We need a torpedo-shaped autonomous underwater vehicle that can live at a seabed dock. Our buyer is an integrator who fits each one to a single customer's site and adds his own sensors, so leave trim for 5 kg of extra weight in water. He proves every vehicle in a fresh-water tank before it goes to sea. It has to reach 1,500 m, cruise at 1.5 m/s for 13 hours on an average of 390 W, and still steer when it creeps up to the dock at 0.5 m/s. It stays out for up to 20 days, and it must come up by itself even if everything on board is dead.

The dock exists. It takes a 21-inch (533 mm) hull in a 570 mm tube. The front 1.8 m goes inside, and nothing rigid there may stand more than 15 mm outside the 533 mm circle. A 30 mm peg holds the vehicle from below, with a 1 kW inductive charger around it. We can set the peg anywhere along the tube. The vehicle homes on the dock's acoustic beacon, and needs satellite and radio contact at the surface. The boat's crane allows 450 kg dry and 800 kg with water still inside. The crew hauls it in from ahead with up to 3 kN. It travels in crates 1.7 m long inside, and batteries get swapped on deck by hand, 20 kg a lift at most.

We'll build about four a year. It's a premium product, but the money should go into instruments rather than tooling. We have a normal prototype shop with mills, lathes, a router and a sheet-metal corner, and the usual subcontractors for castings, welding, printing, moulding, forming, grinding and coating.

# The design

## What 1,500 m, a crane and a dock ask

- Pressure: 1,025 × 9.81 × 1,500 = 15.1 MPa.
- Energy: 390 W × 13 h = 5.1 kWh.
- Drag: 0.5 × 1,025 × 1.5² × 0.223 m² × 0.2 = 51 N, with an assumed drag coefficient of 0.2.
- Lift: the hull full of water weighs about 640 kg (estimate). Doubled for a jerk, that is 12.6 kN.
- Haul: 3 kN from ahead.

## Wet hull or dry hull

| Choice | Taken | Alternative, and why it loses |
|---|---|---|
| Hull | Free-flooding, with small pressure housings and foam | A dry hull of this size displaces about 640 kg and must weigh as much to dive. The dry limit is 450 kg. |
| Steering | Propeller and duct swing together | Fin force falls with speed squared: at 0.5 m/s it is a ninth of that at 1.5 m/s. A burst of thrust can still be aimed. |
| Propulsion housing | Oil-filled, 0.4 bar over the sea | In a dry pod, 15.1 MPa on the 25 mm seal track pushes the shaft in with 7.4 kN, against 50 N of thrust. |
| Main electronics | 432 mm glass sphere | It displaces 43 kg and its glass weighs 17 kg. A thick metal tube gives less lift, which more foam must replace. |
| Structure | Four bolted sections | One frame of 3.5 m doesn't fit the crates. |

## Four sections around a battery deck

Joints lie 1,040, 1,320 and 2,100 mm from the nose. The longest section, the tail with its duct, is 1,465 mm. Each joint is a 513 mm spigot with 0.3 mm of clearance, an index pin and eight radial M8 screws. Rails, stringers and the nose's tie bars carry the load; the skin isn't counted on.

Four 1.5 kWh packs stand low, in two pairs, with foam above and beside them. The centre of buoyancy is an estimated 38 mm over the centre of mass, which keeps the vehicle upright without a roll drive.

The crane pulls on an eye in the lifting frame between the pairs. Above the 25 mm hole, 18.5 mm of the 20 mm plate remains: 12,600 / (2 × 18.5 × 20) = 17 MPa in shear. The forward joint sees about 2.5 kN m, so its most loaded screw takes 2,500 / (4 × 0.2565) = 2.4 kN, or 67 MPa on an M8.

The recovery line ends at an M16 eye on the tow plate. Four 40 mm tie bars lead the pull past the plastic nose parts into the first ring. The line pulls 199 mm above the axis, so an upper bar takes 750 + 597,000 / (4 × 74) = 2.8 kN, or 33 MPa in its M12 screws.

## Meeting the dock

The 32 mm socket for the peg sits inside the charging coil. Socket and deck are acetal, because a metal sleeve would be a shorted turn. With the safety pin pulled, the modem's transducer stands out furthest in the front 1.8 m: 274 − 266.5 = 7.5 mm. The lifting strop is soft and folds over.

With the bus down at 27 V, the charger's full kilowatt takes 1,000 / 27 = 37 A, too much for one 25 A contact. The coil's connectors therefore have two contacts a pole, at 18.5 A each. Its 11 mm cable has two 4 mm² cores a pole, and its fuse is 50 A. At 33 V, 37 A would be 1.2 kW, so the coil is also held to 1 kW.

## Thrust and helm

At 300 rpm the 380 mm pitch gives 1.9 m/s, which leaves slip at 1.5 m/s. Thrust power is 50 × 1.5 = 75 W. At 50% propeller efficiency the shaft needs 150 W / 31.4 rad/s = 4.8 N m. The motor's 0.7 N m through 10:1 gives about 6 N m after losses. Two opposed angular contact bearings take thrust both ways.

At 15° the duct's side force is about 0.5 × 1,025 × 1.5² × 0.424 × 0.15 × 1.5 = 110 N, some 0.16 m behind the gimbal: 18 N m. The pod swings on two upright pins in a milled aluminium ring, and the ring on two level pins between the yoke's arms. Each axis has a 1,000 N actuator.

| Axis | Shortest lever at 15° | Torque after the link's slant |
|---|---|---|
| Elevator | 70 cos 15° − 44 sin 15° = 56 mm | 49 N m |
| Rudder | 60 cos 15° − 44 sin 15° = 47 mm | 37 N m, with both axes hard over |

The elevator's rod moves from −16 to +20 mm within a stroke of −18 to +22. The screws lock themselves, so neither axis needs a brake.

## Keeping 15 MPa out

The motor controller has a housing of its own near the tail, 114 mm outside and 94 mm inside. Stress at the bore is 15.1 × 2 × 57² / (57² − 47²) = 94 MPa, about a third of the yield of 6061-T6. Its 20 mm flat end sees about 1.24 × 15.1 × (47 / 20)² = 103 MPa away from its screw holes. Water that leaked in at depth could stay at 15.1 MPa and press on the cap with 15.1 × π × 47² = 105 kN, enough to throw it when it is opened. A relief valve in the cap therefore opens outward at 0.3 bar. It is pulled by hand to let out the rest before the cap's screws are undone. Pod, junction box and actuators hold oil at sea pressure, kept up by two spring compensators.

## Making four a year

| Pieces | Material | Process and what it asks |
|---|---|---|
| Nose cap, ten half shells | ABS, 5 mm | Vacuum forming: open halves that leave the mould; holes 2 mm oversize for growth |
| Joining rings | 6061-T6 | Milled from 50 mm plate, from both sides |
| Rails, tie bars, clamp bars and posts | 6061-T6 | Sawn bar, drilled; most are tapped |
| Nose and lifting frames, yoke arms, shelves | 6061-T6 | Routed plate |
| Brackets, chassis plate, board tray | 5052-H32 | Laser cut; bent once where needed |
| Pod and controller housings | 6061-T6 | Turned, anodised |
| Cradles, tail frame, nose bulkhead, weight guide, duct | HDPE | Routed or turned |
| Junction box, docking parts, bushes | Acetal | Routed or turned |
| Shafts, pins, seal sleeve | Stainless 316 | Turned; bearing seats and seal track ground |
| Propeller | A356 | Investment cast |
| Vane hub | A356 | Sand cast, 1.5° draft on its rim |
| Buoyancy | Syntactic foam, 385 kg/m³ | Routed slabs, turned rings |
| Drop weight | Mild steel | Turned, painted |

Packs, sphere, sonar, navigation unit, modem, antenna, motor, gearbox, actuators and connectors are bought.

## Cables that bend with the tail

A 10 mm trunk runs from the junction box past the sphere to the controller. The 9 mm motor cable and 8 mm oil hose enter the pod's front cap, 36 mm ahead of the gimbal's centre, in free bights over 30 mm longer than full helm needs.

## Building and opening it

The tail unit is built on the bench from the pod forward, bulkhead included, and slides in from aft. Sections are bolted together, then packs, clamps, the battery section's foam and the shells go on. To swap packs, take off the battery section's upper bands and shells, lift out the crown foam, undo four clamp screws and take the bars away. The drop weight goes on last. A safety pin carries it until launch, and goes back in on recovery before the vehicle swings over the deck.

## Coming up, and trim

The release drops 15 kg of steel, worth 13 kg of lift. A watchdog fires it, from the main supply or a backup battery. If all power is gone, a 30-day corroding link lets go. A flooded sphere would still keep the vehicle down: it takes in up to 35 kg of water, against 13 + 3 = 16 kg of lift. The buyer has to be asked whether "dead" includes that; if so, the drop weight and the foam that carries it must grow.

Eighteen leads of 0.45 kg wet weight set the trim. In fresh water 375 l lose 9.4 kg of lift. With all leads off, 3 + 8.1 − 9.4 leaves about 1.7 kg.

## Check against the brief

| Target | Verdict |
|---|---|
| 1,500 m | To be tested; the controller housing's wall and end stay under half of yield by calculation, away from the screw holes, where the stress has yet to be worked out before release, and the foam grade is for 2,000 m |
| 1.5 m/s, 13 h at 390 W | Energy met with new packs at rated capacity: 6.0 kWh carried, 5.1 needed; whether 85% is left in cold water and with age is to be tested, as is the speed |
| Steering at 0.5 m/s | To be tested |
| 450 kg dry | Met on estimate: specified at 360 kg, 381 kg summed with foam, cables not counted |
| 800 kg with water | About 640 kg; to be weighed |
| 533 mm hull, 15 mm proud | Met, 7.5 mm |
| 30 mm peg, 1 kW charger | Peg met: 32 mm socket. Charger met by rating: the coil is set to 1 kW and at most 37 A, the full kilowatt with the bus down at 27 V, and its connectors carry 2 × 25 = 50 A a pole; charging in the dock to be tested |
| Homing, surface contact | Equipment fitted; to be tested |
| 3 kN haul | Met from ahead: 3,000 / 9.81 = 306 kg, and the eye is rated 350 kg across its axis |
| 1.7 m crates | Met, 1,465 mm, mast off |
| 20 kg a lift | Met, 14.3 kg |
| 20 days, surfaces dead | 30-day link, renewed each time; to be tested. Missed if the sphere floods |
| 5 kg of sensors | Met on estimate, in the sea, for sensors near amidships; missed with all 5 kg at the bow or stern: 8.1 kg of leads can come off, but only 1.8 kg of that at the bow and 1.8 kg at the stern |
| Fresh-water tank | Missed with 5 kg of sensors aboard: about 3.3 kg heavy. Without them about 1.7 kg light, cables not counted; to be tested |
| Premium cost | Not costed; moulds and casting patterns have to be priced against the instruments |

The model still lacks the room for foam beside the sensors. These weak spots stay open:

- The reserve is only 3 kg, and leads must come off to make up for the cables. A flooded controller housing takes a third of it, and that housing has no leak probe. It must get one, and the cables' weight in water has to be summed.
- With 5 kg of sensors aboard, the vehicle sinks in the fresh-water tank, and if all 5 kg sit at the bow or stern, the leads can't bring it level. Before release, it has to be worked out where the sensors may sit, with room beside them for foam that carries them in fresh water too: 5 / (1.000 − 0.385) = 8.1 l.
- A hard sideways haul on the line would twist the tie bars, so the crew must pull from ahead. How far to the side the line may lead is still to be calculated.
- The locating pinger stands 20 mm proud at 1,950 mm, so the hull can't go much deeper into the tube than the 1.8 m asked.

design.py (build123d, millimetres) builds the pieces and their assembly, and ends with product, the parts list, where each made piece names the folder of its shop programs. Its other words: bodies: what moves as one, the first standing still; joins: how the copies of a body hold; joints: a tree, each at 0 in the pose drawn; loose: taken away before the rest moves; loops: pins that close a linkage; couples: gears, screws, belts and cables; cables: drawn only; order: each copy with the way it comes from, and how far; show: about six seconds of the product at work; yearly: how many are made in a year; spec: the ratings, loads, sizes and flows of such a product; turn: leaves its place by turning; drives: what moves each axis; balances: it walks, flies, swims or balances; unit: two parts of one bought reducer or screw. Part 1 of 4:

FILE: design.py
"""21-inch docking AUV: four free-flooding hull sections and a gimballed, ducted propeller.

x runs from the nose to the tail. Stations are values of x; heights count from the hull's axis;
azimuths turn about that axis from +y (0) over the top (90).
"""
from math import acos, asin, cos, degrees, floor, hypot, radians, sin, sqrt, tan, atan, pi

from build123d import *


# ---- Hull
HULL_R = 533 / 2
WALL = 5
SEAT_R = HULL_R - WALL
SEAM = 1  # each shell stops this far short of a seam
NOSE_ARCS = [(80, 40), (700, 13)]  # radius, and slope at its aft end; a third arc runs into the cylinder
TAIL_START, TAIL_ARCS = 2250, [(5000, 7.5), (1250, 35)]
CAP_SEAM, MID_SEAM, TAIL_TIP = 184, 1670, 3300
JOINTS = NOSE_JOINT, DOCK_JOINT, TAIL_JOINT = 1040, 1320, 2100
BAND_W, BAND_T, BAND_ARC = 75, 1.5, 179.5
AXIS_Z = HULL_R + BAND_T
DOCK_SCREWS = [1110, 1250]
SCREW_PITCH = 230
BATTERY_SCREWS = [1490 + k * SCREW_PITCH for k in range(3)]
TAIL_SCREWS = [2220 + k * SCREW_PITCH for k in range(5)]
BAND_AZ = [15, 65, 115, 165]
CAP_SCREW_X, CAP_AZ = 170, [0, 90, 180, 270]
NOSE_SCREW_X, NOSE_AZ = 198, [20, 70, 110, 160]
NOTCH_D = 40
TAIL_VENT_X, VENT, RING_VENT_AZ = 2170, 10, 85  # let the water drain and the air out of the rings
BAND_SCREW_AT = 12
ANODE_X, ANODE_L, ANODE_W, ANODE_T, ANODE_PITCH = 2790, 64, 24, 8, 40
LINE_X, LINE_D, LINE_W, KEEPER_H = 14, 10, 88, 9  # loop of line for recovery; its bight is stowed on the nose cap
STROP_W, STROP_TOP = 72, 320  # soft lifting loop; it folds over in the dock
PINGER_X, PINGER_D, PINGER_H = 1950, 32, 20
MAST_X, MAST_D, MAST_BORE, MAST_TOP = 2650, 50, 40, 586
ANTENNA_D, ANTENNA_H, ANTENNA_STEM = 90, 18, 25
MAST_VENT = 4  # lets the air out of the mast, aft, under the antenna's stem
STROBE_X, STROBE_D, STROBE_TOP = 2738, 26, 302

# ---- Threads: pitch and clearance hole. 12.7 is 1/2-20 UNF, the thread of subsea bulkhead connectors
UNF = 12.7
PITCH = {3: 0.5, 4: 0.7, 5: 0.8, 6: 1, 8: 1.25, 10: 1.5, 12: 1.75, 16: 2, UNF: 1.27}
CLEAR = {3: 3.4, 4: 4.5, 5: 5.5, 6: 6.6, 8: 9, 10: 11, 12: 13}
HEXAGON = {6: 10, 8: 13, 10: 16, 12: 18}
WASHER_T = 1.6  # ISO 7089, under heads that bear on plastic
SHELL_PLAY = 2  # holes in the shells let the ABS grow and shrink

# ---- Joining rings and rails
LAND, SEAT, WEB, RING_L = 30, 20, 20, 50
RING_BORE_R, SOCKET_R, SPIGOT_R, SPIGOT_BORE_R, SPIGOT_L = 224, 256.5, 256.35, 246, 25
BOLT_R, INDEX_R, RAIL_BOLT, RAIL_THREAD = 236, 251, 12, 23
JOINT_AZ = [22.5 + 45 * k for k in range(8)]
UPPER_AZ, LOWER_AZ, CRADLE_AZ = [18, 162], [228, 312], [255, 285]
RAIL_AZ = UPPER_AZ + LOWER_AZ
RING_HOLE_AZ = RAIL_AZ + [55, 125]  # two more holes hold the ring down while it is machined
RAIL_W, RAIL_H, RAIL_R, FRAME_SINK = 25, 40, 221.2, 15
STRINGER_UNDER = WALL + 0.5
NOSE_END = NOSE_JOINT - LAND / 2 - SEAT
DOCK_BAY = (NOSE_JOINT + LAND / 2 + SPIGOT_L, DOCK_JOINT - LAND / 2 - SEAT)
BATTERY_BAY = (DOCK_JOINT + LAND / 2 + SPIGOT_L, TAIL_JOINT - LAND / 2 - SEAT)
TAIL_FRONT = TAIL_JOINT + LAND / 2 + SPIGOT_L
FRAME_R, FRAME_T = 259, 20
FOAM_GAP, FOAM_BORE_R, FOAM_PLAY = 2.5, 65, 2  # a block of slabs is at least FOAM_PLAY shorter than its bay
FOAM_PAD_T, RING_PAD_AZ, NOSE_PAD_R, NOSE_PAD_AZ = 3, [70, 110, 200, 340], 150, [65, 115]  # soft pads take up that play

# ---- Nose section
NOSE_BULKHEAD = (160, 215)
NOSE_VENT_R, NOSE_VENT_AZ = 135, [60, 120]  # the nose cap floods, vents and drains through its bulkhead, outside the tow plate
NOSE_FRAME_X = NOSE_END - FRAME_T
SCALLOPS = [(265, 200, [90, 195, 345]), (180, 80, [36.5, 143.5])]  # between the nose frame's bolts: centre radius, width, azimuths
TOW_X, TOW_T, TOW_R, TOW_BORE_R, TOW_NECK, TOW_TOP, TOW_FLAT = NOSE_BULKHEAD[1], 35, 130, 80, 44, 166, 127
LINE_EYE_X = TOW_X + TOW_T / 2
LINE_EYE = (16, 27, 35, 63)  # DIN 580 M16, rated 350 kg across its axis: thread, shank, inside, outside
BOW_FOAM = (TOW_X + TOW_T, 346)
NOSE_SLABS, SHOULDER_SLABS, NOSE_SLAB_FLOOR, SHOULDER_SLAB_FLOOR, WELL_Z = 3, 4, -50, 0, 100
NOSE_SLAB_T = (NOSE_FRAME_X - BOW_FOAM[1] - FOAM_PLAY) / (NOSE_SLABS + SHOULDER_SLABS)
SHOULDER_X = BOW_FOAM[1] + NOSE_SLABS * NOSE_SLAB_T
TIE_D, TIE_R, TIE_AZ, TIE_BOLT, TIE_THREAD = 40, 105, [45, 135, 225, 315], 12, 28
CAN_R, CAN_L, CAN_FLANGE_R, CAN_FLANGE_T, CAN_BOLT_R, MODEM_PORT_Y = 55, 260, 75, 10, 66, 36  # homing array and modem
WEIGHT_X, WEIGHT_D, WEIGHT_H, WEIGHT_WEB, WEIGHT_WELL, WEIGHT_GAP = 850, 160, 100, 12, 30, 2  # a lock nut draws its web up to a soft pad, so that it can sway to its guide
BRACKET_TOP, BRACKET_T, BRACKET_W, BRACKET_L, BRACKET_H = -96, 10, 80, 160, 115
RELEASE_H, RELEASE_STEM, BRACKET_HOLE_Z, BRACKET_HOLE_Y, BRACKET_PITCH = 40, 18, -134, 26, 60
RELEASE_STUD, WEIGHT_WASHER, WEIGHT_TOP = 25, (8.4, 24, 2), BRACKET_TOP - BRACKET_T - RELEASE_H - WEIGHT_GAP
GUIDE_Z, GUIDE_W, GUIDE_T, GUIDE_PLAY = WEIGHT_TOP - WEIGHT_H / 2, 210, 40, 1  # round the weight's centre of mass
GUIDE_SCREWS = [(s * 62, GUIDE_Z + t * 10) for s in (-1, 1) for t in (-1, 1)]
SAFETY_D, SAFETY_REACH, SAFETY_PULL = 10, 92, 320  # the safety pin; its ring stands outside the skin, to starboard
PLUG_WAY, RELEASE_WAY_Z = 24, BRACKET_HOLE_Z - BRACKET_PITCH / 2  # a hole that passes a moulded plug with its 19 mm sleeve
HEAD_X, HEAD_D, HEAD_Z, HEAD_H, SIDE_PLUG_Z = 895, 60, 190, 84, 13  # the modem's transducer looks up through the skin
HEAD_BRACKET, HEAD_HOLES = (115, 75, 56), [(s * 14, 130) for s in (-1, 1)]

# ---- Trim. Like numbers of leads off or on at bow and stern, or any amidships, set the buoyancy; leads moved between the seats set pitch and roll
# One lead is 0.45 kg in water, and 1.4 degrees at bow or stern. For a fresh-water tank all come off
LEAD, LEAD_PITCH, STUD_L = (150, 50, 6), 110, 70
BOW_SEAT, MID_SEAT, STERN_SEAT_Z = (133, -80), (1785, 110), -203  # y and z on the nose frame; x and y under the pack deck; on the sphere's aft cradle
LEADS = [2, 2, 5, 5, 4]  # bow (two seats, for 6 each), amidships (two, for 8 each), stern (for 6)

# ---- Docking and battery sections
DECK_Z, DECK_T, DECK_W, CRADLE_W, DECK_SCREW_Y = -145, 10, 300, 270, 110
DECK_TOP = DECK_Z + DECK_T
HAND_WAY, DECK_NOTCH_W = (170, 69, 30), 150  # room for fingers round the junction box's locking sleeves: width, depth and corner in the cradles; width in the deck
COIL_X, COIL_D, COIL_H, COIL_BOLT_R, COIL_PLUG_Z = sum(DOCK_BAY) / 2, 150, 105, 55, -165
LATCH_D, LATCH_BORE, LATCH_BOLT_R = 59, 32, 22.5  # for a 30 mm peg
DOCK_SLABS, DOCK_SLAB_FLOOR = 3, -70
PACK, PACK_GAP, PACK_PIN_Y = (135, 385, 210), 3, 120
SOCKET_FLANGE, SOCKET_SCREW_Y, SOCKET_D, SOCKET_H, HANDLE = (48, 22, 3), 17, 20, 25, (25, 140, 18)
MID_FRAME_X = 1680
MID_X = MID_FRAME_X + FRAME_T / 2
PACK_X = [MID_X + side * (FRAME_T / 2 + 1.5 + PACK[0] / 2 + k * (PACK[0] + PACK_GAP)) for side, k in ((-1, 1), (-1, 0), (1, 0), (1, 1))]
PACK_TOP = DECK_TOP + PACK[2]
BAR_W, BAR_T, BAR_L, BAR_Y, POST_REACH, POST_D = 40, 10, 315, 100, 300, 20
PAD_D, PAD_T, PAD_SET = 20, 6, 5
BAR_Z = PACK_TOP + PAD_SET
CHANNEL_W, CHANNEL_Z = 64, 200
FLANK_Y, FLANK_FOOT_Y, FLANK_WAY = PACK[1] / 2 + 3.5, DECK_W / 2 + 10, (204, -20)  # the release's cable lies in the way
EYE_Z, EYE_D, EYE_HOLE = 228, 25, 16
BOX_X, BOX, BOX_WALL, BOX_FLOOR, BOX_SCREW_IN, BOX_SEAL_IN = 1730, (622, 162, 60), 25, 15, 9, 20
BOX_Z = DECK_Z - BOX[2]
BOX_SCREWS = [(k * (BOX[0] / 2 - BOX_SCREW_IN) / 3, s * (BOX[1] / 2 - BOX_SCREW_IN)) for k in range(-3, 4) for s in (-1, 1)]
PORT_H, PORT_Y, LID_PORT_X, LID_PORT_Y, DECK_BLEED = 32, 36, 2006, 26, (1990, -48)
FILL_X, FILL_D, FILL_H = 1936, 20, 32  # oil is pumped in from below until it runs clear at both bleed screws, then on until the compensator is two thirds full
BUS_X, BUS, CONTACTOR_X = MID_X, (470, 30, 24), 1965
DECK_ANODE = (1945, 110)  # the pack deck has an anode of its own, as plastic cradles and anodising part it from the frame

# ---- Tail section
SPHERE_X, SPHERE_R, GLASS_T, PORT_TILT, SPHERE_AZ = 2350, 216, 14, 30, [45, 135, 225, 315, 90]
CRADLE_FROM, CRADLE_T, CRADLE_R, CUSHION_R, CUSHION_D = 145, 25, 252, 161, 10
TRUNK_R, TRUNK_AZ, DEPTH_R, DEPTH_AZ = 215, 195, 195, 335
COLLAR_FOAM_T, COLLAR_FOAM_BORE_R, COLLAR_FOAM_STEPS, COLLAR_FOAM_BOLT_R = 98, 186, [(206, 30), (218, 70)], 230
TAIL_FRAME_X, TAIL_FRAME_R, TAIL_FRAME_SEAT, TAIL_FRAME_BORE_R = 2780, 228, 190, 110
SHELF_X, SHELF_T = SPHERE_X + CRADLE_FROM + CRADLE_T, 15
SHELF_L = TAIL_FRAME_X - SHELF_X
MAST_SHELF, NAV_SHELF = (200, 110, 40), (-155, 210, 95)  # underside, width, half the pitch of the end screws
NAV_X, NAV_R, NAV_BOTTOM, NAV_TOP, NAV_BOLT_R = 2665, 85, -215, 105, 95
SWITCH_D, SWITCH_H, SWITCH_STEM, MAGNET_SEAT, SWITCH_SHELF_L, SHELF_ANODE = 30, 42, 24, (20, 5), 40, (2548, 45)
SWITCH_SHELF_X = SPHERE_X - CRADLE_FROM - CRADLE_T - SWITCH_SHELF_L
MAIN_X, STOP_X = SWITCH_SHELF_X + SWITCH_SHELF_L / 2, 2560
FOOT_D, FOOT_H, FOOT_FLOOR, FOOT_BOLT_R = 88, 33, 5, 35
SIDE_FOAM_Y, SIDE_FOAM_T, CONE_FOAM_T, CONE_FOAM_BORE_R, FOAM_ROD = 112, 95, (95, 95, 60), 122, (158, -20)
TIP_NOTCH_R = 143
BULKHEAD_X, BULKHEAD_T, BULKHEAD_BORE_R, BULKHEAD_BOLT_R = 3120, 30, 86, 136
BULKHEAD_VENT_R = 150  # the tail tip vents and drains through its bulkhead, at crown and keel
STRINGER = [(TAIL_FRONT, RAIL_R), (2525, RAIL_R), (2775, TAIL_FRAME_SEAT), (2805, TAIL_FRAME_SEAT), (2990, 162), (BULKHEAD_X, 123)]
CHASSIS_FROM, CHASSIS_RING_T, CHASSIS_R, CHASSIS_T, CHASSIS_BOLT_R, WINDOW_Y = 20, 20, 192, 3, 185, 120
BOND_W, BOND_T = 6, 3  # the elastic bond that lets the chassis ring grow and shrink in the glass
BOARD_T, STANDOFF_L, STANDOFF_D = 1.6, 8, 4.2
POWER_BOARD, POWER_BOARD_Z = (130, 90), -70
POWER_HOLES = [(x, y) for x in (-60, 0, 60) for y in (-40, 40)]
POWER_PLUGS = {"junction": (46, 26), "antenna": (-47, -13), "tail": (52, 10), "release": (52, -12), "backup": (42, -37), "leak": (-12, -37), "navigation": (-47, 9), "switch": (-47, -2), "depth": (-47, -27),
               "computer": (-20, 36), "ports": (-29, -3)}
BACKUP, BACKUP_AT, BACKUP_HOLES = (40, 94, 40), (-100, -80), [(0, -30), (0, 30)]
PROBE, PROBE_TIP, PROBE_HOLES = (12, 50, 6), -200, [(0, 34), (0, 44)]  # its tip stands 2 mm over the sphere's floor
GLASS_STEM, GLASS_WASHER, WAVE_GAP = 28, (13, 24, 2.5), 0.5
STACK, STACK_Z = (96, 90, 60), 60  # PC/104
STACK_HOLES = [(-42.9, -40), (-42.9, 40), (42.9, -37.5), (42.9, 36.2)]  # PC/104
# The leads of the fore hemisphere lie in loops, so that they are plugged while it stands 150 mm off: where each turns, and the heights of its two legs over the chassis plate
LOOP_AT, LOOP_Z = {"junction": (60, -130), "release": (-30, -140), "depth": (-120, 30), "service": (120, STACK_Z)}, (135, 90)

# ---- Tail unit
PLATE_X, PLATE_T, PLATE_R, PILLAR_R, PILLAR_AZ, PLATE_HOLE = 3050, 10, 118, 103, [35, 180, 300], (58, -62)
COMPENSATOR_AT, COMPENSATOR_D, COMPENSATOR_L = (-72, 45), 56, 120
TEE_L, TEE_AT, TEE_REACH, TEE_AZ = 26, 16, 36, -20  # on the compensator's stem: length, height and reach of its branches, and the way its hose leaves
BOTTLE_AT, BOTTLE_R, BOTTLE_BORE_R, BOTTLE_L, BOTTLE_END, BOTTLE_BOLT_R, BOTTLE_FOOT_R = (-35, -42), 57, 47, 175, 20, 52, 36
LID_T, LID_PORT_R, LID_AZ, LID_BOLT_AZ, THIRDS = 20, 36, [198, 144, 90, 36, -18], [0, 60, 120, 180, 240, 300], [90, 210, 330]
BOTTLE_X = PLATE_X - BOTTLE_L
VALVE_AZ = 270  # the controller's relief valve sits in the gap between its connectors
DRIVE_BOARD, DRIVE_BOARD_FROM, TRAY_T, TRAY_Z, TRAY_W, TRAY_TAB = (130, 80), 10, 2, -26, 76, (36, 26)
TRAY_SCREWS = [(-9, -9), (9, -9)]
DRIVE_HOLES = [(x, y) for x in (-60, 60) for y in (-33, 33)] + [(0, 33)]
DRIVE_PLUGS = {"serial": (-50, -24), "supply": (-35, -22), "motor": (54, -14), "elevator": (-32, 34), "rudder": (32, 34), "halls": (58, 13)}
PLUG_PEGS = {"supply": [(-6.17, -2.33), (6.17, -2.33)], "motor": [(2.33, -10.87), (2.33, 10.87)]}  # Mega-Fit headers
ACTUATOR_D, ACTUATOR_L, ACTUATOR_FLANGE, ACTUATOR_PITCH, ACTUATOR_PILOT, STROKE = 50, 160, 60, 46, 38, (-18, 22)
OIL_PORT_R, NIPPLE_D, NIPPLE_H = 17.5, 10, 18  # the oil port in each actuator's back, over its plug
BANJO_D, BANJO_L, BANJO_AT, BANJO_REACH = 14, 20, 7, 20  # on the tail compensator's bleed port: diameter, length, height and reach of its branches
LINK_L, EYE_REACH, BALL_D, BALL_W = 130, 30, 14, 18
GIMBAL_X, SWING = 3285, 15
BALL_AHEAD, ELEVATOR_LEVER, RUDDER_LEVER = 44, 70, 60
CLEVIS_X = GIMBAL_X - BALL_AHEAD - LINK_L
ARM_Y, ARM_T, ARM_FOOT, ARM_END_R, ARM_SCREW_Z = 82, 15, 96, 15, 35
GIMBAL_R, GIMBAL_BORE_R, GIMBAL_W, PIVOT_GAP = 84, 67, 24, 2
COLLAR_R, COLLAR_W, COLLAR_FLAT = 63, 20, 61
GIMBAL_SIDE, GIMBAL_TOP = ARM_Y - PIVOT_GAP, COLLAR_FLAT + PIVOT_GAP + ARM_T
PIN_D, PIN_PILOT, BUSH_D, BUSH_GRIP, BUSH_SWELL = 14, 3, 18, 0.1, 0.06
HORN_T, CHEEK_T, HORN_SCREW_Y, RUDDER_SCREW_Y, ROD_BODY, ROD_L = 12, 6, 29, (18, 30), 56, 92

# ---- Thruster; its stations count from the gimbal's centre
DUCT_FRONT, DUCT_BACK, DUCT_R, DUCT_BORE_R, DUCT_LIP, DUCT_EDGE = 120, 270, 212, 178, 9, 5
FAIRING_R, FAIRING_AT = 80, (26, 46, 56, 140)
POD_R, POD_BORE_R, POD_BOLT_R, POD_FRONT, POD_BACK, POD_CAP_T, PLUG_L = 48, 36, 42, -24, 133, 12, 12
GROOVE_W, GROOVE_DEPTH, CORD = 3.3, 2, 2.5  # static O-ring seat with 20% squeeze
STATOR_R, STATOR_AT, ROTOR_R, ROTOR_AT, WEB_AT = 35, (-4, 32), 20, (1, 27), (38, 50)
MOTOR_LEAD_D, MOTOR_LEAD_R, MOTOR_LEAD_AZ = 4, 29, [240, 300, 0, 60]  # the stator's leads curl along its end winding, so that they are joined while the pod's cap stands 80 mm off
GEARBOX_R, GEARBOX_AT, GEARBOX_BOLT_R, RATIO, ADAPTER_BOLT_R, REGISTER_R = 26, (54, 103), 20, 10, 30.5, 27
OUTPUT_D, OUTPUT_END, OUTPUT_KEY, OIL_D, SHIM_T, END_PLAY = 12, 131, (4, 4, 20), 4, 0.5, 0.05  # the gearbox's shaft has a DIN 6885 key
RELIEF_D, RELIEF_W = 16.5, 3  # the blind keyway for that key runs out into a groove, which frees its chips
SHAFT_D, SHAFT_FRONT, THRUST_AT, THRUST_D, THRUST_W, SEAL_D, SEAL_W = 20, 109, (123, 151), 42, 12, 35, 7
SLEEVE_D, SLEEVE_FRONT, SLEEVE_CORD, SLEEVE_GLAND, SEAT_SHORT = 25, THRUST_AT[1] + THRUST_W, 1.5, (18.3, 1.6), 0.5  # the seal's track; its O-ring is squeezed 22%
HUB_AT, HUB_BORE_R, VANE_T, VANE_SCREW_AT, VANE_AZ = (141, 177), 30, 10, 153, [90 + 72 * k for k in range(5)]
HUB_AZ, HUB_SEAT, FAIRING_SCREW_AT, VANE_EDGE, DRAFT = [a + 36 for a in VANE_AZ], 158, 51, 3.2, 1.5
PROP_AT, PROP_HUB_R, PROP_R, PROP_BORE, PROP_PITCH, BLADES = (180, 220), 42, 175, 16, 380, 3
BLADE = [(28, 36, 16), (60, 48, 11.5), (100, 60, 7.5), (140, 68, 5), (180, 72, 4)]  # radius, chord, axial thickness
BLADE_EDGE, BLADE_FILLET, VANE_FILLET = 2, 0.8, 3
KEY, SHAFT_END, SPINNER_L, SPINNER_SCREW_AT = (5, 5, 25), 250, 46, 25  # DIN 6885 A


# ---------------------------------------------------------------- geometry and features
def polar(r, azimuth):
    return r * cos(radians(azimuth)), r * sin(radians(azimuth))


def hull_arcs():
    """The hull's profile as tangent arcs: centre station, centre radius, radius, first and last slope angle."""
    arcs, x, r, a = [], 0, 0, -90
    nose = [(radius, -slope) for radius, slope in NOSE_ARCS]
    for radius, b in [*nose, (None, 0), *TAIL_ARCS]:
        radius = radius or (HULL_R - r) / (1 - cos(radians(a)))
        x = TAIL_START if a == 0 else x
        cr, cx = r - polar(radius, a)[0], x - polar(radius, a)[1]
        arcs.append((cx, cr, radius, a, b))
        r, x, a = cr + polar(radius, b)[0], cx + polar(radius, b)[1], b
    return arcs


def skin(x, under=0):
    """Radius and slope angle at a station, so far under the skin."""
    for cx, cr, radius, a, b in hull_arcs():
        s = (x - cx) / (radius - under)
        if sin(radians(a)) - 1e-9 <= s <= sin(radians(b)):
            return cr + (radius - under) * sqrt(max(1 - s * s, 0)), degrees(asin(max(s, -1)))
    return HULL_R - under, 0


def skin_line(x0, x1, under):
    """Draws the profile between two stations, counted from the first."""
    knots = sorted({round(cx + polar(radius - under, t)[1], 6) for cx, _, radius, a, b in hull_arcs() for t in (a, b)})
    stops = [max(x0, under), *(k for k in knots if max(x0, under) + 0.01 < k < x1), x1]
    for a, b in zip(stops, stops[1:]):
        points = [(x - x0, skin(x, under)[0]) for x in (a, (a + b) / 2, b)]
        ThreePointArc(*points) if skin((a + b) / 2, under)[1] else Line(points[0], points[2])


def facing(at, way):
    """A place whose z points along way."""
    return Location(Plane(at, z_dir=way))


def station(x, y=0, z=0, way=1):
    """A place across the hull: its z points aft (or forward), its y up."""
    return Location(Plane((x, y, z), x_dir=(0, way, 0), z_dir=(way, 0, 0)))


def on_skin(x, azimuth, under=0):
    r, slope = skin(x)
    out = Vector(sin(radians(slope)), *polar(cos(radians(slope)), azimuth))
    along = Vector(cos(radians(slope)), *polar(-sin(radians(slope)), azimuth))
    return Location(Plane(Vector(x, *polar(r, azimuth)) - out * under, x_dir=along, z_dir=out))


def spots(points, z, way=1):
    return [facing((x, y, z), (0, 0, way)) for x, y in points]


def circle_of(r, azimuths, z, way=1):
    return spots([polar(r, a) for a in azimuths], z, way)


def radial(r, azimuths, z):
    return [facing((*polar(r, a), z), (*polar(1, a), 0)) for a in azimuths]


def within(place, places):
    return [place * p for p in places]


def both_halves(azimuths):
    return [*azimuths, *(a + 180 for a in azimuths)]


def bevel(r, z, size=0.5):
    """A chamfered corner of a profile."""
    return r, z, 0, size


def corners(profile):
    """A profile's points as (r, z, radius of the arc that ends there), with the chamfers worked in."""
    out = []
    for before, point, after in zip([profile[-1], *profile], profile, [*profile[1:], profile[0]]):
        if len(point) < 4:
            out.append((*point, 0)[:3])
            continue
        for other in (before, after):
            share = point[3] / hypot(other[0] - point[0], other[1] - point[1])
            out.append((point[0] + (other[0] - point[0]) * share, point[1] + (other[1] - point[1]) * share, 0))
    return out


def half_section(profile):
    points = corners(profile)
    with BuildSketch(Plane.XZ) as sketch:
        with BuildLine():
            for a, b in zip([points[-1], *points], points):
                RadiusArc(a[:2], b[:2], -b[2]) if b[2] else Line(a[:2], b[:2])
        make_face()
    return sketch.sketch


def turned(*profile, mode=Mode.ADD):
    """Revolves an anticlockwise (r, z) profile about z; a third number is the radius of a convex arc."""
    revolve(half_section(profile), Axis.Z, mode=mode)


def sleeve(inner, outer, z0, z1, mode=Mode.ADD):
    revolve(half_section([(inner, z0), (outer, z0), (outer, z1), (inner, z1)]), Axis.Z, mode=mode)


def groove(r, outer, z, width):
    sleeve(r, outer + 0.01, z, z + width, Mode.SUBTRACT)


def drill(places, d, depth, point=False, thread=None, sink=0, reamed=False):
    """Holes that go in along -z of each place. thread: (diameter, depth); sink: a countersink's diameter."""
    profile = [(0, -depth - (0.3 * d if point else 0)), (d / 2, -depth)]
    if thread and thread[1] < depth:
        profile += [(d / 2, -thread[1]), (thread[0] / 2, -thread[1])]
    elif thread:
        profile[1] = (thread[0] / 2, -depth)
    profile += [(d / 2, (d - sink) / 2), (sink / 2, 0)] if sink else [(profile[-1][0], 0)]
    bit = Solid.revolve(half_section([*profile, (0, 0)]).face(), 360, Axis.Z)
    with Locations(*places):
        add(bit, mode=Mode.SUBTRACT)


def tap(places, d, depth, through=False):
    drill(places, round(d - PITCH[d] + 0.01, 1), depth + (0 if through else 2.5 * PITCH[d]), not through, (d, depth))


def rail_notches(r, azimuths):
    """Notches that seat on the rails' inner faces, with reliefs for the cutter."""
    for a in azimuths:
        with Locations(Rot(0, 0, a) * Pos(r, 0)):
            Rectangle(2 * RAIL_H, RAIL_W + 0.4, align=(Align.MIN, Align.CENTER), mode=Mode.SUBTRACT)
            with Locations((5.5, 0)):
                SlotCenterToCenter(RAIL_W + 0.4, 11, rotation=90, mode=Mode.SUBTRACT)


def foam_notches(r, azimuths):
    for a in azimuths:
        with Locations(Rot(0, 0, a) * Pos(r + RAIL_H, 0)):
            SlotCenterToCenter(2 * RAIL_H, RAIL_W + 1, mode=Mode.SUBTRACT)


def cut_below(z):
    with Locations((0, z)):
        Rectangle(4 * HULL_R, 2 * HULL_R, align=(Align.CENTER, Align.MAX), mode=Mode.SUBTRACT)


UP = (Align.CENTER, Align.CENTER, Align.MIN)
FROM_END = (Align.MIN, Align.CENTER)
QUARTERS, DIAGONALS = [0, 90, 180, 270], [45, 135, 225, 315]


# ---------------------------------------------------------------- skin
NOSE_SHELL = (CAP_SEAM + SEAM, NOSE_JOINT - LAND / 2 - SEAM)
DOCK_SHELL = (NOSE_JOINT + LAND / 2 + SEAM, DOCK_JOINT - LAND / 2 - SEAM)
FORE_SHELL = (DOCK_JOINT + LAND / 2 + SEAM, MID_SEAM - SEAM)
AFT_SHELL = (MID_SEAM + SEAM, TAIL_JOINT - LAND / 2 - SEAM)
TAIL_SHELL = (TAIL_JOINT + LAND / 2 + SEAM, TAIL_TIP)
BANDS = [(x + way * LAND / 2, way) for x, way in zip(JOINTS, (-1, 1, -1))]  # edge at the joint, and the way it runs
BAND_X = [x + way * BAND_SCREW_AT for x, way in BANDS]
KEEL_AZ = [a - 180 for a in LOWER_AZ]  # lower shells are drawn open side down, like the upper ones
HATCH = (MID_X, 96)  # over the lifting eye
WEIGHT_OPENING, COIL_OPENING, NAV_OPENING = (WEIGHT_X, WEIGHT_D + 30), (COIL_X, COIL_D + 6), (NAV_X, 2 * NAV_R + 30)  # in the belly
FILL_OPENING = (FILL_X, FILL_D + 40)  # in the belly
SWITCH_OPENINGS = [(x, SWITCH_D + 6) for x in (MAIN_X, STOP_X)]  # lead the magnet to its seat and let the air out
MAST_OPENINGS = [(MAST_X, FOOT_D + 4), (STROBE_X, STROBE_D + 4)]
NOSE_OPENINGS = [(LINE_EYE_X, LINE_EYE[3] + 7), (HEAD_X, HEAD_D + 6)]


def shell(span, screws, openings=(), notched=False):
    """Half a fairing. screws: (stations, azimuths, size); openings: (station, diameter) on its crown."""
    x0, x1 = span
    with BuildPart() as part:
        with BuildSketch():
            with BuildLine():
                for under in (0, WALL):
                    skin_line(x0, x1, under)
                for x in span:
                    Line((x - x0, skin(x)[0]), (x - x0, skin(x, WALL)[0]))
            make_face()
        revolve(axis=Axis.X, revolution_arc=180)
        split(bisect_by=Plane.XY.offset(SEAM))
        for x, d in openings:
            with Locations((x - x0, 0)):
                Cylinder(d / 2, 2 * HULL_R, align=UP, mode=Mode.SUBTRACT)
        if notched:
            drill([facing((GIMBAL_X - x0, s * (skin(GIMBAL_X)[0] + 11), 0), (0, s, 0)) for s in (-1, 1)], NOTCH_D, 30)  # round the elevator's pins
        for stations, azimuths, size in screws:
            drill([Pos(-x0, 0) * on_skin(x, a) for x in stations for a in azimuths], size + SHELL_PLAY, WALL + 1)
    return part.part


def make_nose_cap():
    with BuildPart() as part:
        with BuildSketch():
            with BuildLine():
                for under in (0, WALL):
                    skin_line(0, CAP_SEAM - SEAM, under)
                Line((0, 0), (WALL, 0))
                Line(*[(CAP_SEAM - SEAM, skin(CAP_SEAM - SEAM, under)[0]) for under in (0, WALL)])
            make_face()
        revolve(axis=Axis.X)
        drill([on_skin(CAP_SCREW_X, a) for a in CAP_AZ], 6 + SHELL_PLAY, WALL + 1)
        drill([on_skin(LINE_X, 90)], CLEAR[6], WALL + 1)
    return part.part


def make_nose_upper_shell():
    return shell(NOSE_SHELL, [([NOSE_SCREW_X], NOSE_AZ, 6), (BAND_X[:1], BAND_AZ, 6)], NOSE_OPENINGS)


def make_nose_lower_shell():
    pin_way = ([WEIGHT_X], [180 - degrees(asin(-GUIDE_Z / (HULL_R - WALL / 2)))], 3 * SAFETY_D)
    return shell(NOSE_SHELL, [([NOSE_SCREW_X], NOSE_AZ, 6), (BAND_X[:1], BAND_AZ, 6), pin_way], [WEIGHT_OPENING])


def make_docking_upper_shell():
    return shell(DOCK_SHELL, [(DOCK_SCREWS, UPPER_AZ, 8)])


def make_docking_lower_shell():
    return shell(DOCK_SHELL, [(DOCK_SCREWS, KEEL_AZ, 8)], [COIL_OPENING])


def make_fore_upper_shell():
    return shell(FORE_SHELL, [(BATTERY_SCREWS[:1], UPPER_AZ, 8), (BAND_X[1:2], BAND_AZ, 6)], [HATCH])


def make_fore_lower_shell():
    return shell(FORE_SHELL, [(BATTERY_SCREWS[:1], KEEL_AZ, 8), (BAND_X[1:2], BAND_AZ, 6)])


def make_aft_upper_shell():
    return shell(AFT_SHELL, [(BATTERY_SCREWS[1:], UPPER_AZ, 8), (BAND_X[2:], BAND_AZ, 6), ([PINGER_X], [90], 12)], [HATCH])


def make_aft_lower_shell():
    return shell(AFT_SHELL, [(BATTERY_SCREWS[1:], KEEL_AZ, 8), (BAND_X[2:], BAND_AZ, 6)], [FILL_OPENING])


ANODE_SCREWS = [ANODE_X - ANODE_PITCH / 2, ANODE_X + ANODE_PITCH / 2]


def make_tail_upper_shell():
    return shell(TAIL_SHELL, [(TAIL_SCREWS, UPPER_AZ, 8)], SWITCH_OPENINGS + MAST_OPENINGS, True)


def make_tail_lower_shell():
    return shell(TAIL_SHELL, [(TAIL_SCREWS, KEEL_AZ, 8), (ANODE_SCREWS, KEEL_AZ, 6), ([TAIL_VENT_X], [90], VENT)], [NAV_OPENING], True)


def make_band():
    with BuildPart() as part:
        with BuildSketch(Plane.XZ.rotated((0, 0, 90 - BAND_ARC / 2))):
            with Locations((HULL_R, 0)):
                Rectangle(BAND_T, BAND_W, align=Align.MIN)
        revolve(axis=Axis.Z, revolution_arc=BAND_ARC)
        drill(radial(HULL_R + BAND_T, BAND_AZ, BAND_SCREW_AT), 7.5, 2 * BAND_T)
    return part.part


# ---------------------------------------------------------------- frame
def make_socket_ring():
    with BuildPart() as part:
        turned((RING_BORE_R, 0), bevel(SEAT_R, 0, 1), (SEAT_R, SEAT), (HULL_R, SEAT), (HULL_R, RING_L), bevel(SOCKET_R, RING_L, 1), (SOCKET_R, WEB), (RING_BORE_R, WEB))
        drill(circle_of(BOLT_R, RING_HOLE_AZ, WEB), CLEAR[RAIL_BOLT], WEB)
        drill(circle_of(BOLT_R, CRADLE_AZ, WEB), CLEAR[8], WEB)
        drill(circle_of(INDEX_R, [90], 0, -1), 5.97, WEB, reamed=True)
        drill(radial(HULL_R, JOINT_AZ, SEAT + LAND / 2), CLEAR[8], HULL_R - SOCKET_R + 1, sink=18)
        tap(radial(SEAT_R, both_halves(BAND_AZ), SEAT - BAND_SCREW_AT), 6, 15)
        drill(radial(HULL_R, [RING_VENT_AZ], SEAT + LAND / 2), 6, HULL_R - SOCKET_R + 1)
    return part.part


def make_spigot_ring():
    with BuildPart() as part:
        turned((SPIGOT_BORE_R, 0), bevel(SPIGOT_R, 0, 1), (SPIGOT_R, SPIGOT_L), (SEAT_R, SPIGOT_L), bevel(SEAT_R, RING_L, 1), (RING_BORE_R, RING_L), (RING_BORE_R, RING_L - WEB), (SPIGOT_BORE_R, RING_L - WEB))
        drill(circle_of(BOLT_R, RING_HOLE_AZ, RING_L), CLEAR[RAIL_BOLT], WEB)
        drill(circle_of(BOLT_R, CRADLE_AZ, RING_L), CLEAR[8], WEB)
        drill(circle_of(INDEX_R, [90], 0, -1), 6.5, 12, point=True)
        tap(radial(SPIGOT_R, JOINT_AZ, SPIGOT_L - LAND / 2), 8, 13, through=True)
        tap(radial(SEAT_R, both_halves(BAND_AZ), SPIGOT_L + BAND_SCREW_AT), 6, 15)
        drill(radial(SPIGOT_R, [RING_VENT_AZ], SPIGOT_L - LAND / 2), 6, SPIGOT_R - SPIGOT_BORE_R + 1)
    return part.part


def rail(bay, screws, frames=()):
    """A bar along z; x points outward from its inner face."""
    length = bay[1] - bay[0]
    with BuildPart() as part:
        with BuildSketch():
            Rectangle(RAIL_H, RAIL_W, align=FROM_END)
        extrude(amount=length)
        tap(spots([(BOLT_R - RAIL_R, 0)], 0, -1) + spots([(BOLT_R - RAIL_R, 0)], length), RAIL_BOLT, RAIL_THREAD)
        tap([facing((RAIL_H, 0, x - bay[0]), (1, 0, 0)) for x in screws], 8, 16)
        for x in frames:
            drill(radial(RAIL_H, [0], x - bay[0]), CLEAR[8], RAIL_H, sink=18)
    return part.part


def make_docking_rail():
    return rail(DOCK_BAY, DOCK_SCREWS)


def make_mid_rail():
    return rail(BATTERY_BAY, BATTERY_SCREWS, [MID_X])


CRADLE_MID = CRADLE_FROM + CRADLE_T / 2
TAIL_FRAMES = [SPHERE_X - CRADLE_MID, SPHERE_X + CRADLE_MID, TAIL_FRAME_X + FRAME_T / 2]


def make_tail_stringer():
    under = STRINGER_UNDER
    with BuildPart() as part:
        with BuildSketch():
            with BuildLine():
                skin_line(TAIL_FRONT, BULKHEAD_X, under)
                Polyline([(x - TAIL_FRONT, r) for x, r in [(TAIL_FRONT, HULL_R - under), *STRINGER, (BULKHEAD_X, skin(BULKHEAD_X, under)[0])]])
            make_face()
        extrude(amount=RAIL_W / 2, both=True)
        tap([facing((0, BOLT_R, 0), (-1, 0, 0))], RAIL_BOLT, RAIL_THREAD)
        tap([facing((BULKHEAD_X - TAIL_FRONT, BULKHEAD_BOLT_R, 0), (1, 0, 0))], 8, 22)
        tap([Pos(-TAIL_FRONT, 0) * on_skin(x, 0, under) for x in TAIL_SCREWS[:-1]], 8, 17)
        tap([Pos(-TAIL_FRONT, 0) * on_skin(x, 0, under) for x in ANODE_SCREWS], 6, 14)
        drill([facing((x - TAIL_FRONT, skin(x, under)[0] + 1, 0), (0, 1, 0)) for x in TAIL_FRAMES], CLEAR[6], RAIL_H + 4, sink=FRAME_SINK + 2)
    return part.part


def make_nose_bulkhead():
    x0, x1 = NOSE_BULKHEAD
    with BuildPart() as part:
        turned(bevel(CAN_R + 0.5, 0, 1), (skin(x0, WALL)[0], 0), (skin(x1, WALL)[0], x1 - x0, NOSE_ARCS[1][0] - WALL), (CAN_R + 0.5, x1 - x0))
        drill(circle_of(TIE_R, TIE_AZ, 0, -1), 22, x1 - x0)  # over the tow screws' heads
        drill(circle_of(TIE_R, QUARTERS, 0, -1), CLEAR[8], x1 - x0)
        drill(circle_of(NOSE_VENT_R, both_halves(NOSE_VENT_AZ), 0, -1), VENT, x1 - x0)
        tap(circle_of(CAN_BOLT_R, QUARTERS, 0, -1), 6, 18)
        rim = [on_skin(CAP_SCREW_X, a, WALL) for a in CAP_AZ] + [on_skin(NOSE_SCREW_X, a, WALL) for a in both_halves(NOSE_AZ)]
        tap(within(station(x0).inverse(), rim), 6, 15)
    return part.part


TOW_ANODE = radial(TOW_FLAT, [270], TOW_T / 2)


def make_tow_plate():
    """Takes the eye of the recovery line, and leads its pull into the tie bars."""
    with BuildPart() as part:
        with BuildSketch() as sketch:
            Circle(TOW_R)
            Rectangle(TOW_NECK, TOW_TOP, align=(Align.CENTER, Align.MIN))
            fillet(sketch.vertices().group_by(Axis.Y)[-2], 20)
            Circle(TOW_BORE_R, mode=Mode.SUBTRACT)
            cut_below(-TOW_FLAT)
        extrude(amount=TOW_T)
        drill(circle_of(TIE_R, TIE_AZ, TOW_T), CLEAR[TIE_BOLT], TOW_T)
        tap(circle_of(TIE_R, QUARTERS, 0, -1), 8, 16)
        tap(radial(TOW_TOP, [90], TOW_T / 2), LINE_EYE[0], LINE_EYE[1] + 3)
        tap(TOW_ANODE, 6, 11)
    return part.part


LEAD_HOLES = [(s * LEAD_PITCH / 2, 0) for s in (-1, 1)]
BOW_STUDS = [(s * BOW_SEAT[0], BOW_SEAT[1] + along) for s in (-1, 1) for along, _ in LEAD_HOLES]
MID_STUDS = [(MID_SEAT[0] + along, s * MID_SEAT[1]) for s in (-1, 1) for along, _ in LEAD_HOLES]
STERN_STUDS = [(along, STERN_SEAT_Z) for along, _ in LEAD_HOLES]
BRACKET_HOLES = [(s * BRACKET_HOLE_Y, BRACKET_HOLE_Z - k * BRACKET_PITCH) for k in (0, 1) for s in (-1, 1)]


def make_nose_frame():
    """Leads the tie bars' load into the joining ring."""
    with BuildPart() as part:
        with BuildSketch():
            Circle(FRAME_R)
            Circle(CAN_R + 0.5, mode=Mode.SUBTRACT)
            with Locations((0, RELEASE_WAY_Z)):
                Circle(PLUG_WAY / 2, mode=Mode.SUBTRACT)
            for r, wide, azimuths in SCALLOPS:
                with Locations(*[Rot(0, 0, a) * Pos(r + FRAME_R / 2, 0) for a in azimuths]):
                    SlotCenterToCenter(FRAME_R, wide, mode=Mode.SUBTRACT)
        extrude(amount=FRAME_T)
        drill(circle_of(TIE_R, TIE_AZ, FRAME_T), CLEAR[TIE_BOLT], FRAME_T)
        drill(spots(GUIDE_SCREWS, FRAME_T), CLEAR[8], FRAME_T)
        tap(circle_of(BOLT_R, RING_HOLE_AZ, FRAME_T), RAIL_BOLT, FRAME_T, through=True)
        tap(spots(BOW_STUDS + BRACKET_HOLES + HEAD_HOLES, FRAME_T), 8, FRAME_T, through=True)
        tap(circle_of(CAN_BOLT_R, QUARTERS, FRAME_T), 6, FRAME_T, through=True)
    return part.part


def tapped_bar(d, length, size, depth):
    with BuildPart() as part:
        with BuildSketch():
            Circle(d / 2)
        extrude(amount=length)
        tap(spots([(0, 0)], 0, -1) + spots([(0, 0)], length), size, depth)
    return part.part


def make_tie_bar():
    return tapped_bar(TIE_D, NOSE_FRAME_X - TOW_X - TOW_T, TIE_BOLT, TIE_THREAD)


def make_clamp_post():
    return tapped_bar(POST_D, BAR_Z - DECK_TOP, 8, 17)


def make_clamp_bar():
    with BuildPart() as part:
        with BuildSketch():
            Rectangle(BAR_L, BAR_W, align=FROM_END)
        extrude(amount=BAR_T)
        drill(spots([(POST_REACH - 1, 0)], BAR_T), CLEAR[8], BAR_T)
    return part.part


def angle_section(long, high, t):
    """Sheet bent once at a radius of 1.5 thicknesses: one leg along x on z = 0, the other up z on x = 0."""
    with BuildSketch(Plane.XZ) as sketch:
        Polygon((0, 0), (long, 0), (long, t), (t, t), (t, high), (0, high), align=None)
        fillet(sketch.vertices().sort_by_distance((t, t))[0], 1.5 * t)
        fillet(sketch.vertices().sort_by_distance((0, 0))[0], 2.5 * t)
    return sketch.sketch


def make_release_bracket():
    with BuildPart() as part:
        extrude(angle_section(BRACKET_L, BRACKET_H, BRACKET_T), BRACKET_W / 2, both=True)
        drill(spots([(NOSE_FRAME_X - WEIGHT_X, 0)], BRACKET_T), CLEAR[12], BRACKET_T)
        drill([facing((0, y, BRACKET_TOP - z), (-1, 0, 0)) for y, z in BRACKET_HOLES], CLEAR[8], BRACKET_T)
        drill([facing((0, 0, BRACKET_TOP - RELEASE_WAY_Z), (-1, 0, 0))], PLUG_WAY, BRACKET_T)
    return part.part


def make_transducer_bracket():
    long, high, wide = HEAD_BRACKET
    with BuildPart() as part:
        extrude(angle_section(long, high, BRACKET_T), wide / 2, both=True)
        drill(spots([(NOSE_FRAME_X - HEAD_X, 0)], BRACKET_T), CLEAR[12], BRACKET_T)
        drill([facing((0, y, HEAD_Z - z), (-1, 0, 0)) for y, z in HEAD_HOLES], CLEAR[8], BRACKET_T)
    return part.part


def make_drop_weight():
    with BuildPart() as part:
        turned((0, 0), bevel(WEIGHT_D / 2, 0, 4), bevel(WEIGHT_D / 2, WEIGHT_H, 4), (0, WEIGHT_H))
        drill(spots([(0, 0)], 0, -1), WEIGHT_WELL, WEIGHT_H - WEIGHT_WEB)
        drill(spots([(0, 0)], WEIGHT_H), CLEAR[8] + 2 * GUIDE_PLAY, WEIGHT_WEB + 1, point=True)  # the weight meets its guide before it meets the stud
        drill(radial(WEIGHT_D / 2, [90, 270], WEIGHT_H / 2), SAFETY_D + 3, (WEIGHT_D - WEIGHT_WELL) / 2 + 3, point=True)
        drill(circle_of(WEIGHT_D / 4, [90, 270], 0, -1), 10, 12, point=True)  # a pin spanner turns it into line with the safety pin
    return part.part


def make_weight_guide():
    """Takes the weight's side shocks, and its whole load while the safety pin is in. The weight's centre is the origin."""
    foot = NOSE_FRAME_X - WEIGHT_X
    with BuildPart() as part:
        with BuildSketch():
            Circle(GUIDE_W / 2)
            Rectangle(foot, GUIDE_W, align=FROM_END)
            Circle(WEIGHT_D / 2 + GUIDE_PLAY, mode=Mode.SUBTRACT)
            with Locations((foot, 0)):
                RectangleRounded(5 * BRACKET_T, BRACKET_W + 8, 10, mode=Mode.SUBTRACT)
        extrude(amount=GUIDE_T / 2, both=True)
        drill(radial(GUIDE_W / 2, [90, 270], 0), SAFETY_D + 0.5, (GUIDE_W - WEIGHT_D) / 2, sink=SAFETY_D + 2)
        tap([facing((foot, y, z - GUIDE_Z), (1, 0, 0)) for y, z in GUIDE_SCREWS], 8, 27)
    return part.part


def make_deck_cradle():
    with BuildPart() as part:
        with BuildSketch():
            with Locations((0, DECK_Z)):
                Rectangle(CRADLE_W, HULL_R, align=(Align.CENTER, Align.MAX))
            Circle(FRAME_R, mode=Mode.INTERSECT)
            with Locations((0, DECK_Z)):
                RectangleRounded(HAND_WAY[0], 2 * HAND_WAY[1], HAND_WAY[2], mode=Mode.SUBTRACT)
        extrude(amount=FRAME_T)
        tap(circle_of(BOLT_R, CRADLE_AZ, FRAME_T), 8, FRAME_T, through=True)
        tap([facing((s * DECK_SCREW_Y, DECK_Z, FRAME_T / 2), (0, 1, 0)) for s in (-1, 1)], 6, 17)
    return part.part


def deck_screws(bay):
    return [(x, s * DECK_SCREW_Y) for x in (bay[0] + FRAME_T / 2, bay[1] - FRAME_T / 2) for s in (-1, 1)]


def make_docking_deck():
    """Of plastic, so that the coil's field drives no current in it."""
    with BuildPart() as part:
        with BuildSketch():
            RectangleRounded(DOCK_BAY[1] - DOCK_BAY[0] - 1, CRADLE_W, 5)
        extrude(amount=DECK_T)
        holes = within(Pos(-COIL_X, 0), spots(deck_screws(DOCK_BAY), DECK_T))
        drill(holes + circle_of(COIL_BOLT_R, DIAGONALS, DECK_T) + circle_of(LATCH_BOLT_R, THIRDS, DECK_T), CLEAR[6], DECK_T)
    return part.part


def make_latch_socket():
    """Takes the dock's peg. Of plastic: a metal sleeve would be a shorted turn in the coil."""
    with BuildPart() as part:
        turned(bevel(LATCH_BORE / 2, 0, 10), bevel(LATCH_D / 2, 0), bevel(LATCH_D / 2, COIL_H, 1), (LATCH_BORE / 2, COIL_H))
        tap(circle_of(LATCH_BOLT_R, THIRDS, COIL_H), 6, 17)
    return part.part


PACK_PINS = [(x, s * PACK_PIN_Y) for x in PACK_X for s in (-1, 1)]
SOCKET_SCREWS = [(x, s * SOCKET_SCREW_Y) for x in PACK_X for s in (-1, 1)]
POSTS = [(MID_X + way * POST_REACH, s * BAR_Y) for way in (-1, 1) for s in (-1, 1)]


def make_pack_deck():
    """Carries the packs, and is the lid of the junction box."""
    here = Pos(-MID_X, 0)
    with BuildPart() as part:
        with BuildSketch():
            with Locations((sum(BATTERY_BAY) / 2 - MID_X, 0)):
                RectangleRounded(BATTERY_BAY[1] - BATTERY_BAY[0] - 1, DECK_W, 5)
            for x, side in ((PACK_X[0] - PACK[0] / 2, Align.MAX), (BOX_X + BOX[0] / 2, Align.MIN)):
                with Locations((x - MID_X, 0)):
                    RectangleRounded(DECK_NOTCH_W, DECK_NOTCH_W, 15, align=(side, Align.CENTER), mode=Mode.SUBTRACT)
        extrude(amount=DECK_T)
        drill(within(here, spots(deck_screws(BATTERY_BAY), DECK_T)), CLEAR[6], DECK_T)
        drill(within(here, spots(POSTS, DECK_T)), CLEAR[8], DECK_T)
        tap(within(here * Pos(BOX_X, 0), spots(BOX_SCREWS, DECK_T)), 6, DECK_T, through=True)
        drill(within(here, spots(PACK_PINS, DECK_T)), 9.97, DECK_T, reamed=True)
        drill(within(here, spots([(x, 0) for x in PACK_X], DECK_T)), CLEAR[12], DECK_T)
        tap(within(here, spots(SOCKET_SCREWS, DECK_T)), 4, 6.2)
        tap(within(here, spots([(LID_PORT_X, s * LID_PORT_Y) for s in (-1, 1)], DECK_T)), UNF, DECK_T, through=True)
        tap(within(here, spots([DECK_BLEED, DECK_ANODE], DECK_T)), 6, DECK_T, through=True)
        tap(within(here, spots(MID_STUDS, DECK_T)), 8, DECK_T, through=True)
    return part.part


def box_outline(inset):
    """A line round the junction box, so far in from its outside."""
    with BuildSketch(mode=Mode.PRIVATE) as sketch:
        RectangleRounded(BOX[0] - 2 * inset, BOX[1] - 2 * inset, BOX_WALL + 12 - inset)
    return sketch.sketch


BOX_PORTS = [facing((way * BOX[0] / 2, y, PORT_H), (way, 0, 0)) for way, y in ((1, PORT_Y), (-1, -PORT_Y), (-1, PORT_Y), (1, -PORT_Y))]  # main switch, charging coil, nose trunk, drive trunk
FILL_PORT = spots([(FILL_X - BOX_X, 0)], 0, -1)
BOX_FIXINGS = [(BUS_X - BOX_X + s * (BUS[0] / 2 - 80), 0) for s in (-1, 1)] + [(CONTACTOR_X - BOX_X, s * 28) for s in (-1, 1)]

def make_junction_box():
    top = Pos(0, 0, BOX[2])
    with BuildPart() as part:
        with BuildSketch():
            RectangleRounded(BOX[0], BOX[1], 6)
        extrude(amount=BOX[2])
        extrude(top * box_outline(BOX_WALL), BOX_FLOOR - BOX[2], mode=Mode.SUBTRACT)
        extrude(top * (box_outline(BOX_SEAL_IN - GROOVE_W / 2) - box_outline(BOX_SEAL_IN + GROOVE_W / 2)), -GROOVE_DEPTH, mode=Mode.SUBTRACT)
        drill(spots(BOX_SCREWS, BOX[2]), 8, BOX[2])  # outside the seal, with room for the acetal to grow
        tap(spots(BOX_FIXINGS, BOX_FLOOR), 4, 9)
        tap(BOX_PORTS, UNF, BOX_WALL, through=True)
        tap(FILL_PORT, UNF, BOX_FLOOR, through=True)
    return part.part


def make_lifting_frame():
    with BuildPart() as part:
        with BuildSketch():
            Circle(FRAME_R)
            with Locations((0, DECK_Z)):
                RectangleRounded(DECK_W - 40, BAR_Z + BAR_T - DECK_Z, 6, align=(Align.CENTER, Align.MIN), mode=Mode.SUBTRACT)
                RectangleRounded(DECK_W + 14, 20, 6, align=(Align.CENTER, Align.MIN), mode=Mode.SUBTRACT)
                RectangleRounded(2 * BAR_Y + 24, 24, 6, mode=Mode.SUBTRACT)
                Rectangle(BOX[1] + 16, HULL_R, align=(Align.CENTER, Align.MAX), mode=Mode.SUBTRACT)  # the junction box comes out through the belly
            with Locations(FLANK_WAY):
                Circle(PLUG_WAY / 2, mode=Mode.SUBTRACT)
            rail_notches(RAIL_R, RAIL_AZ)
        extrude(amount=FRAME_T)
        drill(spots([(0, EYE_Z)], FRAME_T), EYE_D, FRAME_T, reamed=True)
        tap(radial(RAIL_R, RAIL_AZ, FRAME_T / 2), 8, 22)
    return part.part


def make_lifting_eye():
    """A thimble for the lifting strop, pressed into the crown of the frame."""
    bore, r, flare = EYE_HOLE / 2, EYE_D / 2 + 0.03, 3
    with BuildPart() as part:
        turned((bore + flare, 0, flare), bevel(r, 0), bevel(r, FRAME_T), (bore + flare, FRAME_T), (bore, FRAME_T - flare, flare), (bore, flare))
    return part.part


SHELF_SCREWS = [(s * y, z + SHELF_T / 2) for z, _, y in (NAV_SHELF, MAST_SHELF) for s in (-1, 1)]


def make_sphere_cradle():
    """z points away from the sphere."""
    with BuildPart() as part:
        with BuildSketch():
            Circle(CRADLE_R)
            Circle(CUSHION_R - CUSHION_D / 2, mode=Mode.SUBTRACT)
            with Locations(polar(TRUNK_R, TRUNK_AZ), polar(TRUNK_R, 180 - TRUNK_AZ)):
                Circle(14, mode=Mode.SUBTRACT)
            rail_notches(RAIL_R, RAIL_AZ)
        extrude(amount=CRADLE_T)
        Cylinder(CUSHION_R + CUSHION_D / 2, CUSHION_D, align=UP, mode=Mode.SUBTRACT)
        drill(spots(SHELF_SCREWS, 0, -1), CLEAR[6], CRADLE_T)
        tap(circle_of(DEPTH_R, [180 - DEPTH_AZ], 0, -1), 12, CRADLE_T, through=True)
        tap(circle_of(COLLAR_FOAM_BOLT_R, THIRDS, 0, -1) + spots(STERN_STUDS, 0, -1), 8, CRADLE_T, through=True)
        tap(radial(RAIL_R, RAIL_AZ, CRADLE_T / 2), 6, 25)
    return part.part


FOAM_RODS = [(s * FOAM_ROD[0], FOAM_ROD[1]) for s in (-1, 1)]


def make_tail_frame():
    with BuildPart() as part:
        with BuildSketch():
            Circle(TAIL_FRAME_R)
            Circle(TAIL_FRAME_BORE_R, mode=Mode.SUBTRACT)
            rail_notches(TAIL_FRAME_SEAT, RAIL_AZ)
        extrude(amount=FRAME_T)
        drill(spots(SHELF_SCREWS, FRAME_T), CLEAR[6], FRAME_T)
        tap(spots(FOAM_RODS, FRAME_T), 10, FRAME_T, through=True)
        tap(radial(TAIL_FRAME_SEAT, RAIL_AZ, FRAME_T / 2), 6, 18)
    return part.part


def shelf_ends(y):
    return [facing((x, s * y, SHELF_T / 2), (way, 0, 0)) for x, way in ((0, -1), (SHELF_L, 1)) for s in (-1, 1)]


def make_navigation_shelf():
    with BuildPart() as part:
        with BuildSketch():
            Rectangle(SHELF_L, NAV_SHELF[1], align=FROM_END)
            with Locations((NAV_X - SHELF_X, 0)):
                Circle(NAV_R + 0.5, mode=Mode.SUBTRACT)
        extrude(amount=SHELF_T)
        tap(within(Pos(NAV_X - SHELF_X, 0), circle_of(NAV_BOLT_R, DIAGONALS, SHELF_T)), 6, SHELF_T, through=True)
        tap(shelf_ends(NAV_SHELF[2]), 6, 16)
        tap(within(Pos(-SHELF_X, 0), spots([SHELF_ANODE], SHELF_T)), 6, SHELF_T, through=True)
    return part.part


def make_mast_shelf():
    with BuildPart() as part:
        with BuildSketch():
            Rectangle(SHELF_L, MAST_SHELF[1], align=FROM_END)
            with Locations((MAST_X - SHELF_X, 0)):
                Circle(12, mode=Mode.SUBTRACT)
        extrude(amount=SHELF_T)
        tap(within(Pos(MAST_X - SHELF_X, 0), circle_of(FOOT_BOLT_R, DIAGONALS, SHELF_T)), 6, SHELF_T, through=True)
        tap(spots([(STROBE_X - SHELF_X, 0)], SHELF_T), 12, SHELF_T, through=True)
        drill(spots([(STOP_X - SHELF_X, 0)], SHELF_T), CLEAR[12], SHELF_T)
        tap(shelf_ends(MAST_SHELF[2]), 6, 16)
    return part.part


def make_switch_shelf():
    with BuildPart() as part:
        with BuildSketch():
            Rectangle(SWITCH_SHELF_L, MAST_SHELF[1], align=FROM_END)
        extrude(amount=SHELF_T)
        drill(spots([(MAIN_X - SWITCH_SHELF_X, 0)], SHELF_T), CLEAR[12], SHELF_T)
        tap([facing((SWITCH_SHELF_L, s * MAST_SHELF[2], SHELF_T / 2), (1, 0, 0)) for s in (-1, 1)], 6, 12)
    return part.part


MAST_BASE = MAST_SHELF[0] + SHELF_T


def make_mast_foot():
    with BuildPart() as part:
        turned((12, 0), bevel(FOOT_D / 2, 0, 1), bevel(FOOT_D / 2, FOOT_H, 2), bevel(MAST_D / 2 + 0.1, FOOT_H, 1), (MAST_D / 2 + 0.1, FOOT_FLOOR), (12, FOOT_FLOOR))
        drill(circle_of(FOOT_BOLT_R, DIAGONALS, FOOT_H), 11, 10)
        drill(circle_of(FOOT_BOLT_R, DIAGONALS, FOOT_H - 10), CLEAR[6], FOOT_H - 10)
    return part.part


def make_mast():
    length = MAST_TOP - MAST_BASE - FOOT_FLOOR
    with BuildPart() as part:
        with BuildSketch():
            Circle(MAST_D / 2)
            Circle(MAST_BORE / 2, mode=Mode.SUBTRACT)
        extrude(amount=length)
        drill(radial(MAST_D / 2, [0], length - ANTENNA_STEM - MAST_VENT), MAST_VENT, (MAST_D - MAST_BORE) / 2 + 1)
    return part.part


# ---------------------------------------------------------------- buoyancy
def foam_r(x):
    return round(skin(x, WALL + FOAM_GAP)[0])


def make_bow_foam():
    x0, x1 = BOW_FOAM
    with BuildPart() as part:
        turned((FOAM_BORE_R, 0), (TOW_TOP, 0), (foam_r(x1 - 30), x1 - x0 - 30), (foam_r(x1 - 30), x1 - x0), (FOAM_BORE_R, x1 - x0))
        with BuildSketch():
            with Locations(*[polar(TIE_R, a) for a in TIE_AZ]):
                Circle(TIE_D / 2 + 0.5)
        extrude(amount=x1 - x0, mode=Mode.SUBTRACT)
    return part.part
